**Busbar carrier for 35 mm DIN rail**

**Who and why**
- Panel builders clamp cable shields to a copper bar beside the terminal rail. They need a bracket that holds this bar parallel to the rail and bonds it to the earthed rail.
- Two or more carriers hold one bar. Cables reach it from the side away from the rail.

**Must fit**
- Rail EN 60715 TH 35 x 7.5: 34.7 to 35.3 mm wide, lips 1 mm thick, trough 27 mm.
- Flat copper bar EN 13601, 10 x 3 mm, lying flat. Far edge 70 mm from the rail's middle, underside 45 mm above the rail's top, each within 1 mm.

**Targets**
- Width along the rail: 12 mm at most.
- Reach from the rail's middle: 85 mm on the bar side, 32 mm on the other, where a cable duct runs.
- 1 mm clear of the panel once fitted.
- Mass: 50 g at most.
- Load per carrier: 20 N on the bar toward the panel, without loosening or lasting bend.
- No sliding along the rail under 20 N.
- Carrier and bar each go on by hand, without tools, with at most 60 N. Both come off with a flat screwdriver up to 3.5 mm and can be reused.
- Bar to rail: 5 milliohms at most, 20 A continuous. Shields also carry high-frequency current from motor drives.
- Dry indoor cabinet.

**Business**
- 50,000 a year; factory cost aim 1.50 euros.
- We are a press shop. Our dies cannot fold metal across an opening in the bend line, and assembly is by hand at simple benches.

## Design

**A load that hangs far outside the rail**

The bar's middle lies 65 mm from the rail's middle, well beyond the rail's edge. A 20 N load toward the panel therefore tries to lift the opposite side of the foot. Taking moments about the contact on the near lip, the far lip must hold 20 × 50.5 / 31 = 33 N, on top of what the foot's own grip needs. So the near lip takes the pivot and the earth bond, and the far lip takes the latch.

The other demands are electrical: firm metal contact at every joint, and a low-resistance path for high-frequency current.

**Biting one lip, latching the other**

The latch could also make the earth contact, but a latch soft enough for the hand presses with only some 16 N. I split the jobs. On the near lip, each wall of the foot has a rigid hook below and a stiff contact finger above. Free, they stand 0.92 apart for a 1 mm lip. The fitter hooks the foot on at a tilt and swings the far end down, and that leverage forces the fingers onto the lip. I estimate 150 N for the pair, still to be tested. The punched edges then bite the rail.

The foot is an inverted U of 1 mm DC01 steel, 10 wide and 48 long. A finger is 2.4 deep at its root and carries 75 N about 6.2 mm out: 75 × 6.2 / 0.96 = 484 MPa, and more at the slot's rounded end. Soft DC01 would bend for good, so the foot is carbonitrided after forming. A nub 0.15 above each finger stops it before it is overbent.

**A latch that fits between the walls**

The latch could be cut from the foot's walls. A leg 30 long and 2.4 deep, moved 1.2 mm, reaches 1.5 × 2.4 × 1.2 / 30² = 0.48% strain, or 960 MPa, in steel that is hard only at its skin. Half the depth halves the stress but leaves about 3 N per mm in each wall. Either way the slot cuts away the wall under the arm.

A separate strip of 420 stainless, 0.6 thick and 7.6 wide, does better. It swings on tabs in the foot's walls, and a bow above the tabs supplies the force. Its lower end slopes over the rail's edge, turns back as a 45° ramp, and ends in a square catch reaching 1.2 under the lip. The bow wedges the lip between slope and catch and drives the rail into the hooks. The recess is 35.4 wide, so it takes the widest rail, and the wedging removes the play. The catch lies 1.2 nearer the duct than the tabs, so a pull draws it further in.

All this stays within the foot's 10 mm width and 27.3 mm from the rail's middle. A screwdriver enters through a window in the foot's top, beside the arm, and pushes the leg back. The walls stand 0.5 above the lip, which leaves travel for the catch to snap under.

**The long part of the path in copper**

The foot's steel could simply run on up to the bar. At 100 kHz, though, current keeps to the skin, and magnetic steel has some forty times copper's surface resistance. The arm is the longest part of the path, so it is copper ETP, in the same 10 x 3 section as the busbar.

Its thickness follows from load and mass. At the outer foot rivet's hole, ignoring help from the foot, 20 × 49.3 / 10.35 = 95 MPa; half-hard copper yields at around 200. A 2 mm bar would see 214 MPa. A 5 mm bar would add 15 g and break the mass limit.

Two 45° bends lift the arm by 21. An upright riser with square bends would need about 9 mm more copper for the same end points.

**A bar that goes in by hand and stays pressed**

A screw clamp would need a tool. A plain tight slot would give no lasting contact force. I use an upright U of 1 mm steel with a slot in each wall, and a spring below the bar.

The slots open toward the rail, so a tug on the cables goes into their closed ends. The slot is 3.4 high and its mouth 3.1. The spring lifts the bar behind square lips 0.3 high, which keep it from backing out. To remove the bar, the fitter presses it down and draws it toward the rail.

A straight leaf from the rivet's head to the bar's middle would be only 4.7 long. The 0.85 travel would strain it by 1.5 × 0.6 × 0.85 / 4.7² = 3.5%. The spring is therefore folded back over its own seat, so that the fold bends too. It is the same 0.6 strip as the latch. I estimate 32 N with the bar seated, which exceeds the 20 N load.

**What the press shop asks of the shapes**

At 50,000 a year and a cost aim of 1.50 euros, progressive dies pay for foot, arm and clip. Each is pierced and formed in one run, without machining from solid. The window crosses both folds of the foot, which our dies cannot fold, so it is broached afterwards. Inside radii are 0.75 on the sheet and 3, one thickness, on the copper. Both clip slots are punched at one station so that the jaws line up.

The two springs are cut and formed soft on a multi-slide, then hardened to 50 HRC. Their tighter bends have an inside radius of 0.9, which is 1.5 thicknesses.

Foot, arm and clip are tinned, which suits a dry indoor cabinet; paint would insulate. The foot also has two 3 mm holes in its top and two 3.1 mm holes in each wall that serve no function here.

**Three rivets and a staked tip**

The only bought parts are three copper rivets, DIN 660 3 x 8. Two fix the arm to the foot; one fixes clip and pressure spring to the arm. One rivet alone would let the clip turn, so the arm's tip is staked up into a notch in the clip's floor.

Assembly order:
1. Set the clip on the arm and stake the tip.
2. Lay in the pressure spring and rivet it.
3. Rivet the arm to the foot.
4. Push the latch up between the walls, bow first, until its back tabs snap over their ledges.

**Check against the brief**

- **Rail and panel:** met. The recess is 35.4, and the foot ends 6 below the rail's top, 1.5 from the panel.
- **Bar position:** met. From the narrowest rail to the widest, the far edge lies at 69.5 to 70.2; the underside is at 45.4. Under 20 N I expect about 0.6 of sag, to 44.8.
- **Size:** met. Width 10; reach 74 and 27.3.
- **Mass:** met, under 45 g.
- **20 N on the bar:** the arm holds by the sum above. The latch should begin to yield at about 65 N on the bar, and the bar should stay on its jaws. Both are to be tested.
- **Sliding on the rail:** to be tested. 150 × 2 × 0.17 = 51 N; a lip of 0.96 could halve the grip, leaving about 25 N, and a gap punched only 0.01 wider then leaves 19, a miss. The gap's size and tolerance must be reworked for the thinnest lip before release.
- **Hand forces:** to be tested. I expect 30 N to press the carrier home. The bar rubs above and below, so it needs about 53 × tan(32° + 9.6°) + 53 × 0.17 = 56 N per carrier. Two at once would exceed 60, so it must go in carrier by carrier. If the test shows more than 60, the pressure spring needs a flatter lead-in.
- **Removal and reuse:** to be tested. With the latch forced against its stop, I estimate 1,340 MPa against a yield of about 1,400, which is little reserve.
- **Resistance:** to be tested, since the contacts decide it. The copper arm accounts for only 0.05 milliohm. At drive frequencies the steel clip and foot count too; that impedance is still to be measured.
- **20 A:** the clip's two necks, 7.5 mm² together, carry 2.7 A/mm². Heating at the contacts is to be tested.
- **Cost:** not costed. Die-cut strip, one short length of copper and plain rivets serve it.

Finger force varies strongly with lip thickness; this stays open until the gap is reworked. I accept two weak spots. Rails with 1.5 mm lips do not fit. The bar can slip lengthwise at about 32 × 2 × 0.17 = 11 N per carrier. 
A third I don't accept: a drive cable whose core touches its shield would send fault current through the clip's necks, which are not sized for it; 0.7 kA would mean 93 A/mm², so the carrier is no protective earth without a test. Each bar therefore gets its own copper lead to the cabinet's protective earth, with at least the cross-section of the thickest core in the cables on that bar. The lead belongs to the bar, not to the carrier, and its length depends on the cabinet, so the panel builder must fit it; the instructions to be packed with the carriers must require it, and are still to be written. Before release, a test at fault current, with the lead in place, must show that the share left to the carriers harms neither necks nor rail contacts.

design.py (build123d, millimetres) builds the pieces and their assembly, and ends with product, the parts list, where each made piece names the folder of its shop programs. Its other words: bodies: what moves as one, the first standing still; joins: how the copies of a body hold; joints: a tree, each at 0 in the pose drawn; after: joints that move first; holds_by: the pair that keeps a setting, or hand, or load; flexible: thin and springy; stops: copies that meet at the end of a range; order: each copy with the way it comes from, and how far; show: about six seconds of the product at work; stands: false if it is held, hung or bolted down; mounted: what a wall, door or bench holds; set: formed after fitting; comes_out: pulls right out; prop: only held or worked on; part_of: the larger machine; limbs: a latch, tab or flap that bends as part of its piece; carries: the load of its use; yearly: how many are made in a year; spec: the ratings, loads, sizes and flows of such a product; turn: leaves its place by turning; tools: tool points with their payload.

FILE: design.py
"""Angled carrier that holds a 10 x 3 busbar on a 35 mm top-hat rail."""
from math import radians, sin, tan

from build123d import *


# Lengths count from the foot's nose, heights from the rail's top face.
LENGTH, WIDTH = 101.3, 10
SHEET, SHEET_R = 1, 0.75  # foot and clip: thickness, inside radius
FOLD = SHEET + SHEET_R

# Rail EN 60715 TH 35 x 7.5
RAIL_W, RAIL_H, RAIL_T, TROUGH_W = 35, 7.5, 1, 27
RAIL_R, LIP_R = 0.8, 0.3
RAIL_X, RAIL_L = 27.3, 11
THROAT_X = RAIL_X + RAIL_W / 2  # the hooked edge lies in the hooks' throats
RECESS = 35.4  # the foot's recess takes the widest rail, 35.3

# Foot for that rail, case-hardened so that its fingers spring; outlines are corners (x, z, radius)
FOOT_L, FOOT_H, NOSE_DROP, HOOK_DROP, HOOK_REACH = 48, 16, 6, 4.5, 2.5
SOLE_Z = 0.5  # the latch carries the nose; it can be pressed this much further, so that the catch snaps under the lip
PINCH = 0.08  # finger and hook are drawn free, this much closer than the lip is thick: some 150 N
LAND, LAND_Z, HOOK_SLOPE = 1, PINCH / 2 - RAIL_T, 25  # the hook's level top, and its lead-in
FINGER_Z, NUB_X, NUB_GAP = 2.5, 41.4, 0.15  # a nub over the finger's top stops it before it is overbent
WINDOW_X, WINDOW_L, WINDOW_R = 17.6, 5.4, 0.5
SPARE_XS, SPARE_D = (3, 11), 3
WALL_HOLES, WALL_HOLE_D = [(19.1, 7.6), (39, 7.6)], 3.1
NOSE = [(0, FOOT_H, 0), (0, 9.5, 1), (5.7, -NOSE_DROP, 1), (9.3, -NOSE_DROP, 0.6)]
LATCH_SLOT = [  # a ledge for the latch's back tabs, a pocket for its front tabs
    (THROAT_X - RECESS, 0.6, 1), (9.1, 2, 0.3), (8.2, 2, 0.3), (8.2, 4.6, 3),
    (9.4, 8.1, 0.6), (12.4, 8.1, 0.55), (12.4, 6.9, 0.55), (10.3, 6.9, 0.5),
    (10.3, 4.5, 1), (11.7, 2.7, 1), (11.7, SOLE_Z, 0.5)]
SOLE = [(15, SOLE_Z, 0), (35.5, SOLE_Z, 0)]
FINGER = [(41.6, -PINCH / 2, 0), (42.8, -PINCH / 2, 1), (42.8, FINGER_Z, 1)]  # the earth contact, on top of the lip
LEVEL_SLOT = [(40.5, FINGER_Z, 0), (35.2, 2.9, 0.8), (35.3, 4.8, 0.8), (39.9, 4.5, 1), (40.8, FINGER_Z + NUB_GAP, 0.8)]
UPRIGHT_SLOT = [(42.4, FINGER_Z + NUB_GAP, 0.8), (41.7, 9.7, 0.8), (43.5, 9.9, 0.8)]
HOOK = [  # swinging the nose down levers the finger onto the lip, which lies on the hook's land
    (THROAT_X, 0, 0), (THROAT_X, LAND_Z, 0.2), (THROAT_X - LAND, LAND_Z, 1),
    (THROAT_X - HOOK_REACH, LAND_Z - (HOOK_REACH - LAND) * tan(radians(HOOK_SLOPE)), 0.5),
    (THROAT_X - HOOK_REACH, -HOOK_DROP, 1)]
HEEL = [(FOOT_L, -HOOK_DROP, 1.2), (FOOT_L, FOOT_H, 0)]

# Arm; a bent strip is its flats and the turns (angle, inside radius) between them
BAR_W, BAR_T, BAR_EDGE_R = 10, 3, 0.4  # flat copper bar EN 13601, as the busbar
ARM_X, CRANK_X, RISE, CRANK, ARM_R, CORNER_R = 22.8, 51, 21, 45, 3, 0.8
SETBACK = (ARM_R + BAR_T / 2) * tan(radians(CRANK / 2))
ARM_FLATS = [CRANK_X - ARM_X - SETBACK, RISE / sin(radians(CRANK)) - 2 * SETBACK,
             LENGTH - CRANK_X - RISE / tan(radians(CRANK)) - SETBACK]
ARM_TURNS = [(CRANK, ARM_R), (-CRANK, ARM_R)]
LUG_X, LUG_D, PIT_H = 100.6, 3, 1.4  # staked up into the clip's notch, so that the clip can't turn
STAKE_D, STAKE_H = 3.7, 0.3  # where the lug spreads over the clip's floor

# Clip, case-hardened like the foot, from its own front end and underside; its slots take the 10 x 3 busbar
CLIP_L, CLIP_H, FLOOR_L, JAW_X = 21, 11.6, 19.5, 4.7
CLIP_X, CLIP_Z = LENGTH - CLIP_L, FOOT_H + RISE + BAR_T
BAR_REACH, BAR_HEIGHT = 70, 45  # the slot's end from the rail's middle, its lower edge over the rail
SLOT_H, MOUTH_H, POCKET_L = 3.4, 3.1, 10.3  # a square lip at each jaw's tip keeps the bar in its pocket
RELIEF, RELIEF_H = 0.45, 1.2  # the slot's round corners lie behind its end, clear of a square-edged bar
SLOT_END, SLOT_Z = RAIL_X + BAR_REACH - CLIP_X, BAR_HEIGHT - CLIP_Z
JAW_Z, LIP_Z = SLOT_Z + SLOT_H, SLOT_Z + MOUTH_H
CLIP_FRONT = [(0, 0, 0), (0, SLOT_Z, 2.2)]
BAR_SLOT = [(SLOT_END + RELIEF, SLOT_Z, RELIEF), (SLOT_END, SLOT_Z + RELIEF_H, 2), (SLOT_END, JAW_Z - RELIEF_H, 2),
            (SLOT_END + RELIEF, JAW_Z, RELIEF), (SLOT_END - POCKET_L, JAW_Z, 0), (SLOT_END - POCKET_L, LIP_Z, 0)]
JAW = [(JAW_X, LIP_Z, 1.7), (JAW_X, CLIP_H, 1.7)]
CLIP_BACK = [(CLIP_L, CLIP_H, 3), (CLIP_L, 2.6, 1.2), (FLOOR_L, FOLD, 0), (FLOOR_L, 0, 0)]

# Both springs are formed from soft strip, then hardened to 50 HRC; they lie between the walls
SPRING_T, SPRING_W = 0.6, 7.6
SPRING_R = 1.5 * SPRING_T

# Latch spring: it swings on its front tabs. Below them, its leg slopes over the rail's edge and turns back up as
# the ramp, whose square end is the catch. Above them, a bow leads to the back tabs, which bear on the foot.
# The bow wedges the lip between slope and catch, and drives the rail into the hooks with 16 N; only off the rail
# do the back tabs sink onto their ledges. A screwdriver, levered on the window's edge, pushes the leg's knee back.
LATCH_X, LATCH_Z, TAB_L = 11.85, 7.5, 1  # the middle of the front tabs
LEAN, RAMP, LATCH_AXIS = 5, 45, 38  # degrees off the upright: leg, ramp, the piece's own x
CATCH_FLATS = [5.3, 6.3, 2.9, 0.8]  # leg, slope, ramp and catch
CATCH_TURNS = [(LEAN - RAMP, SPRING_R), (180, SPRING_R), (RAMP, SPRING_R)]
STOP_L = 0.9  # the back leg's level toe runs on past its tabs, and stops the knee once the catch is clear
BOW_FLATS, BOW_TURNS = [2.5, 6.4, TAB_L + STOP_L], [(-180 - LEAN, 2.25), (-90, SPRING_R)]
LATCH_PRELOAD = 6  # degrees that the bow is formed wider than it sits

# Pressure spring: folded back over its seat; its hump lifts the busbar against the jaws with 32 N
LEAF_X, LEAF_Z, LEAF_R = 80.5, CLIP_Z + SHEET + SPRING_T / 2, 1.4
LEAF_LOOP = LEAF_R + SPRING_T / 2
LEAF_FLATS, LEAF_TURNS = [17.1, 5.8, 2.6], [(171.5, LEAF_R), (31, SPRING_R)]  # seat, arm and lead-in
SEAT_W, SEAT_TURN = WIDTH - 2 * FOLD, 30  # as narrow as the clip's floor for so many degrees of the fold

# Rivets DIN 660 3 x 8, as set
FOOT_RIVET_XS, CLIP_RIVET_X = (27, 43), 85
RIVET_D, RIVET_L, HOLE_D = 3, 8, 3.1
HEAD_D, HEAD_H, RIM_H = 5.2, 1.8, 0.3
TAIL_D, TAIL_R = 4.8, 0.5
FOOT_GRIP, CLIP_GRIP = BAR_T + SHEET, BAR_T + SHEET + SPRING_T


def channel(corners, web_up):
    """A U of sheet along x, both walls cut to the same outline."""
    with BuildPart() as part:
        with BuildSketch(Plane.XZ):
            with BuildLine():
                FilletPolyline([c[:2] for c in corners], radius=[c[2] for c in corners], close=True)
            make_face()
        extrude(amount=WIDTH / 2, both=True)
        with BuildSketch(Plane.YZ) as section:
            with Locations((0, corners[0][1])):
                RectangleRounded(WIDTH, 2 * FOOT_H, FOLD, align=(Align.CENTER, Align.MAX if web_up else Align.MIN))
            offset(section.face(), -SHEET, mode=Mode.SUBTRACT)
        extrude(amount=LENGTH, mode=Mode.INTERSECT)
    return part.part


def bent_strip(width, thickness, flats, turns, edge_r=0):
    """A strip whose middle leaves the origin along +x; positive turns go toward +z."""
    with BuildPart() as part:
        with BuildLine(Plane.XZ) as path:
            run = Line((0, 0), (flats[0], 0))
            for (turn, radius), flat in zip(turns, flats[1:]):
                arc = JernArc(run @ 1, run % 1, radius + thickness / 2, turn)
                run = Line(arc @ 1, arc @ 1 + (arc % 1) * flat)
        with BuildSketch(Plane.YZ) as section:
            Rectangle(width, thickness)
            if edge_r:
                fillet(section.vertices(), edge_r)
        sweep(path=path.wire())
    return part.part


def make_foot():
    with BuildPart() as foot:
        add(channel(NOSE + LATCH_SLOT + SOLE + FINGER + LEVEL_SLOT + UPRIGHT_SLOT + HOOK + HEEL, web_up=True))
        with BuildSketch(Plane.XZ):
            with Locations(WALL_HOLES):
                Circle(WALL_HOLE_D / 2)
            with Locations((WINDOW_X, FOOT_H)):
                RectangleRounded(WINDOW_L, 2 * FOLD, WINDOW_R)
        extrude(amount=WIDTH, both=True, mode=Mode.SUBTRACT)
        with Locations([(x, 0, FOOT_H) for x in SPARE_XS]):
            Hole(SPARE_D / 2)
        with Locations([(x, 0, FOOT_H) for x in FOOT_RIVET_XS]):
            Hole(HOLE_D / 2)
    return foot.part


def cranked_bar():
    with BuildPart() as part:
        add(bent_strip(BAR_W, BAR_T, ARM_FLATS, ARM_TURNS, BAR_EDGE_R))
        with BuildSketch():
            RectangleRounded(LENGTH - ARM_X, BAR_W, CORNER_R, align=(Align.MIN, Align.CENTER))
        extrude(amount=RISE + BAR_T, both=True, mode=Mode.INTERSECT)
        with Locations([(x - ARM_X, 0) for x in (*FOOT_RIVET_XS, CLIP_RIVET_X)]):
            Hole(HOLE_D / 2)
    return part.part


def make_arm():
    tip, top = LENGTH - ARM_X, RISE + BAR_T / 2
    with BuildPart() as arm:
        add(cranked_bar())
        for z, across, height, mode in [(top - BAR_T, LUG_D, PIT_H, Mode.SUBTRACT),  # pit
                                        (top, LUG_D, SHEET, Mode.ADD),  # lug
                                        (top + SHEET, STAKE_D, STAKE_H, Mode.ADD)]:  # its spread top
            with BuildSketch(Plane.XY.offset(z)):
                SlotCenterPoint((tip, 0), (LUG_X - ARM_X, 0), across)
            extrude(amount=height, mode=mode)
        split(bisect_by=Plane.YZ.offset(tip), keep=Keep.BOTTOM)
    return arm.part


def make_clip():
    with BuildPart() as clip:
        add(channel(CLIP_FRONT + BAR_SLOT + JAW + CLIP_BACK, web_up=False))
        with Locations((CLIP_RIVET_X - CLIP_X, 0)):
            Hole(HOLE_D / 2)
        with Locations((LUG_X - CLIP_X, 0)):  # notch round the arm's lug
            Hole(HOLE_D / 2)
    return clip.part


def make_latch_spring():
    leg = Rot(0, LEAN - LATCH_AXIS, 0)
    with BuildPart() as latch:
        with Locations(leg):
            add(bent_strip(SPRING_W, SPRING_T, BOW_FLATS, BOW_TURNS), rotation=(0, 0, 180))
        end = latch.faces().sort_by(Axis.Z)[-1]
        with BuildSketch(Plane(end.center(), x_dir=(0, 1, 0), z_dir=end.normal_at()).offset(-STOP_L)):  # back tabs
            Rectangle(WIDTH, SPRING_T)
        extrude(amount=-TAB_L)
        with Locations(leg):
            add(bent_strip(SPRING_W, SPRING_T, CATCH_FLATS, CATCH_TURNS))
            Box(TAB_L, WIDTH, SPRING_T)  # front tabs
    return latch.part


def make_pressure_spring():
    seat, lean = LEAF_FLATS[0], 2 * LEAF_LOOP * tan(radians(SEAT_TURN))
    with BuildPart() as leaf:
        add(bent_strip(SPRING_W, SPRING_T, LEAF_FLATS, LEAF_TURNS))
        with BuildSketch(Plane.XZ.offset(SEAT_W / 2), Plane.XZ.offset(-SEAT_W / 2 - FOLD)):  # beside the seat
            Polygon((0, LEAF_LOOP), (0, -LEAF_LOOP), (seat + lean, -LEAF_LOOP), (seat, LEAF_LOOP), align=None)
        extrude(amount=FOLD, mode=Mode.SUBTRACT)
        with Locations((CLIP_RIVET_X - LEAF_X, 0)):
            Hole(HOLE_D / 2)
    return leaf.part


def rivet(grip):
    """Head on z = 0; the shank beyond the grip is upset into a flat tail."""
    with BuildPart() as part:
        with BuildSketch(Plane.XZ):
            with BuildLine():
                Polyline((0, HEAD_H), (0, -grip), (RIVET_D / 2, -grip), (RIVET_D / 2, 0),
                         (HEAD_D / 2, 0), (HEAD_D / 2, RIM_H))
                TangentArc((0, HEAD_H), (HEAD_D / 2, RIM_H), tangent=(1, 0))
            make_face()
        revolve(axis=Axis.Z)
        with BuildSketch(Plane.XY.offset(-grip)):
            Circle(TAIL_D / 2)
        extrude(amount=(grip - RIVET_L) * (RIVET_D / TAIL_D) ** 2)
        fillet(part.edges().sort_by(Axis.Z)[0], TAIL_R)
    return part.part


def make_foot_rivet():
    return rivet(FOOT_GRIP)


def make_clip_rivet():
    return rivet(CLIP_GRIP)


def make_rail():
    side, lip_z, back_z = (TROUGH_W - RAIL_T) / 2, RAIL_H - RAIL_T / 2, RAIL_T / 2
    with BuildPart() as rail:
        with BuildSketch(Plane.XZ) as hat:
            with BuildLine():
                FilletPolyline((-RAIL_W / 2, lip_z), (-side, lip_z), (-side, back_z), (side, back_z),
                               (side, lip_z), (RAIL_W / 2, lip_z), radius=RAIL_R + RAIL_T / 2)
            trace(line_width=RAIL_T)
            fillet(hat.vertices().filter_by(lambda v: abs(v.X) > RAIL_W / 2 - LIP_R), LIP_R)
        extrude(amount=RAIL_L / 2, both=True)
    return rail.part


def at(x, z):
    """A place in the product, which stands on the rail's back."""
    return (x, 0, RAIL_H + z)


if __name__ == "__main__":
    assembly = Compound(children=[
        Location((RAIL_X, 0, 0)) * make_rail(),  # Rail-1
        Location(at(0, 0)) * make_foot(),  # Foot-1
        Location(at(LATCH_X, LATCH_Z), (0, 90 + LATCH_AXIS, 0)) * make_latch_spring(),  # Latch spring-1
        Location(at(ARM_X, FOOT_H + BAR_T / 2)) * make_arm(),  # Arm-1
        Location(at(CLIP_X, CLIP_Z)) * make_clip(),  # Clip-1
        Location(at(LEAF_X, LEAF_Z)) * make_pressure_spring(),  # Pressure spring-1
        *[Location(at(x, FOOT_H + BAR_T)) * make_foot_rivet() for x in FOOT_RIVET_XS],  # Foot rivet
        Location(at(CLIP_RIVET_X, CLIP_Z + SHEET + SPRING_T)) * make_clip_rivet(),  # Clip rivet-1
    ])

TILT, LATCH_SWING, LEAF_SWING = HOOK_SLOPE, 10.5, 6.6  # degrees
PIVOT = at(THROAT_X - LAND, LAND_Z)
RIVET = {"bought": "solid rivet DIN 660 3 x 8 Cu", "material": "copper ETP", "finish": "copper", "set": True}
product = {
    "name": "DIN rail busbar carrier",
    "yearly": 50000,
    "pieces": {
        "Foot": {"folder": "foot", "material": "steel DC01", "finish": "tin"},
        "Arm": {"folder": "arm", "material": "copper ETP", "finish": "tin", "set": True},
        "Clip": {"folder": "clip", "material": "steel DC01", "finish": "tin"},
        "Latch spring": {"folder": "latch_spring", "material": "stainless steel 420",
                         "finish": "stainless steel", "flexible": True},
        "Pressure spring": {"folder": "pressure_spring", "material": "stainless steel 420",
                            "finish": "stainless steel", "flexible": True},
        "Foot rivet": RIVET,
        "Clip rivet": RIVET,
        "Rail": {"bought": "DIN rail EN 60715 TH 35 x 7.5", "material": "galvanised steel DX51D",
                 "finish": "zinc steel", "prop": True},
    },
    "bodies": {"rail": ["Rail-1"],
               "carrier": ["Foot-1", "Latch spring-1", "Arm-1", "Clip-1", "Pressure spring-1",
                           "Foot rivet-1", "Foot rivet-2", "Clip rivet-1"]},
    "joins": [["Foot rivet-1", "Foot-1", "stake"], ["Foot rivet-2", "Foot-1", "stake"],
              ["Clip rivet-1", "Arm-1", "stake"], ["Arm-1", "Clip-1", "stake"],
              ["Latch spring-1", "Foot-1", "snap"]],
    # Hooked on one lip, the carrier tilts about it and can be pushed along the rail and off either end.
    # Only tilting needs the latch open; with it shut, the carrier slides against friction
    "joints": [{"name": "hook", "type": "turn-slide", "on": "rail", "moves": "carrier", "at": PIVOT, "axis": [0, 1, 0],
                "range": {"turn": [0, TILT], "slide": [-RAIL_L, RAIL_L]}, "comes_out": True,
                "after": {"latch": LATCH_SWING}, "holds_by": ["latch", "Rail-1"]}],
    "stops": [*[{"joint": "hook.turn", "at": end, "between": ["Foot-1", "Rail-1"]} for end in (0, TILT)],
              {"joint": "latch", "at": LATCH_SWING, "between": ["latch", "Latch spring-1"]}],
    "limbs": [
        {"name": "latch", "of": "Latch spring-1", "box": [[TAB_L, -WIDTH, 1.95], [15, WIDTH, 6]],
         "at": at(LATCH_X, LATCH_Z), "axis": [0, 1, 0], "range": [0, LATCH_SWING]},
        {"name": "hump", "of": "Pressure spring-1", "box": [[0, -WIDTH, LEAF_LOOP], [CLIP_L, WIDTH, CLIP_H]],
         "at": at(LEAF_X + LEAF_FLATS[0] + LEAF_LOOP, LEAF_Z + LEAF_LOOP), "axis": [0, -1, 0], "range": [0, LEAF_SWING]}],
    "order": [
        {"group": "carrier", "steps": [
            {"put": ["Arm-1"]},
            {"put": ["Clip-1"], "from": [0, 0, 1], "travel": 10},
            {"put": ["Pressure spring-1"], "from": [0, 0, 1], "travel": 15},
            {"put": ["Clip rivet-1"], "from": [0, 0, 1], "travel": 22},
            {"put": ["Foot-1"], "from": [0, 0, -1], "travel": 10},
            {"put": ["Foot rivet-1", "Foot rivet-2"], "from": [0, 0, 1], "travel": 12},
            {"put": ["Latch spring-1"], "turn": {"at": at(11.2, 6.3), "axis": [0, -1, 0], "angle": 35},
             "path": [[-1.2, 0, -0.1], [0, 0, -4], [0.8, 0, -1.5], [0, 0, -14]]}]},
        {"put": ["Rail-1"]},
        {"put": ["@carrier"], "turn": {"at": PIVOT, "axis": [0, 1, 0], "angle": TILT},
         "path": [[4.5, 0, 0], [0, 0, 15]]}],
    "show": [{"move": {"latch": LATCH_SWING}, "seconds": 0.7}, {"move": {"hook.turn": TILT}, "seconds": 1.4},
             {"move": {"hook.turn": 0}, "seconds": 1.4}, {"move": {"latch": 0}, "seconds": 0.5},
             {"move": {"hump": LEAF_SWING}, "seconds": 1}, {"move": {"hump": 0}, "seconds": 1}],
    "carries": [{"on": ["Clip-1"], "newtons": 20}],  # busbar, shield clamps and cables
    "stands": False,
    "part_of": "control cabinet",
    "mounted": ["Rail-1"],
    "spec": {"size": [LENGTH, WIDTH, NOSE_DROP + CLIP_Z + CLIP_H], "grams": 39.6, "volts": 0, "amps": 20, "ka": 0.7,
             "mates": [["Foot-1", "DIN foot"], ["Rail-1", "DIN rail"], ["Clip-1", "busbar 10x3 slot"]],
             # the nose is lifted first, then the hooks are drawn off the lip
             "swap": {"pull": [0, 0, 1], "grip": "Foot-1", "release": "latch", "live": False, "tools": True}},
}
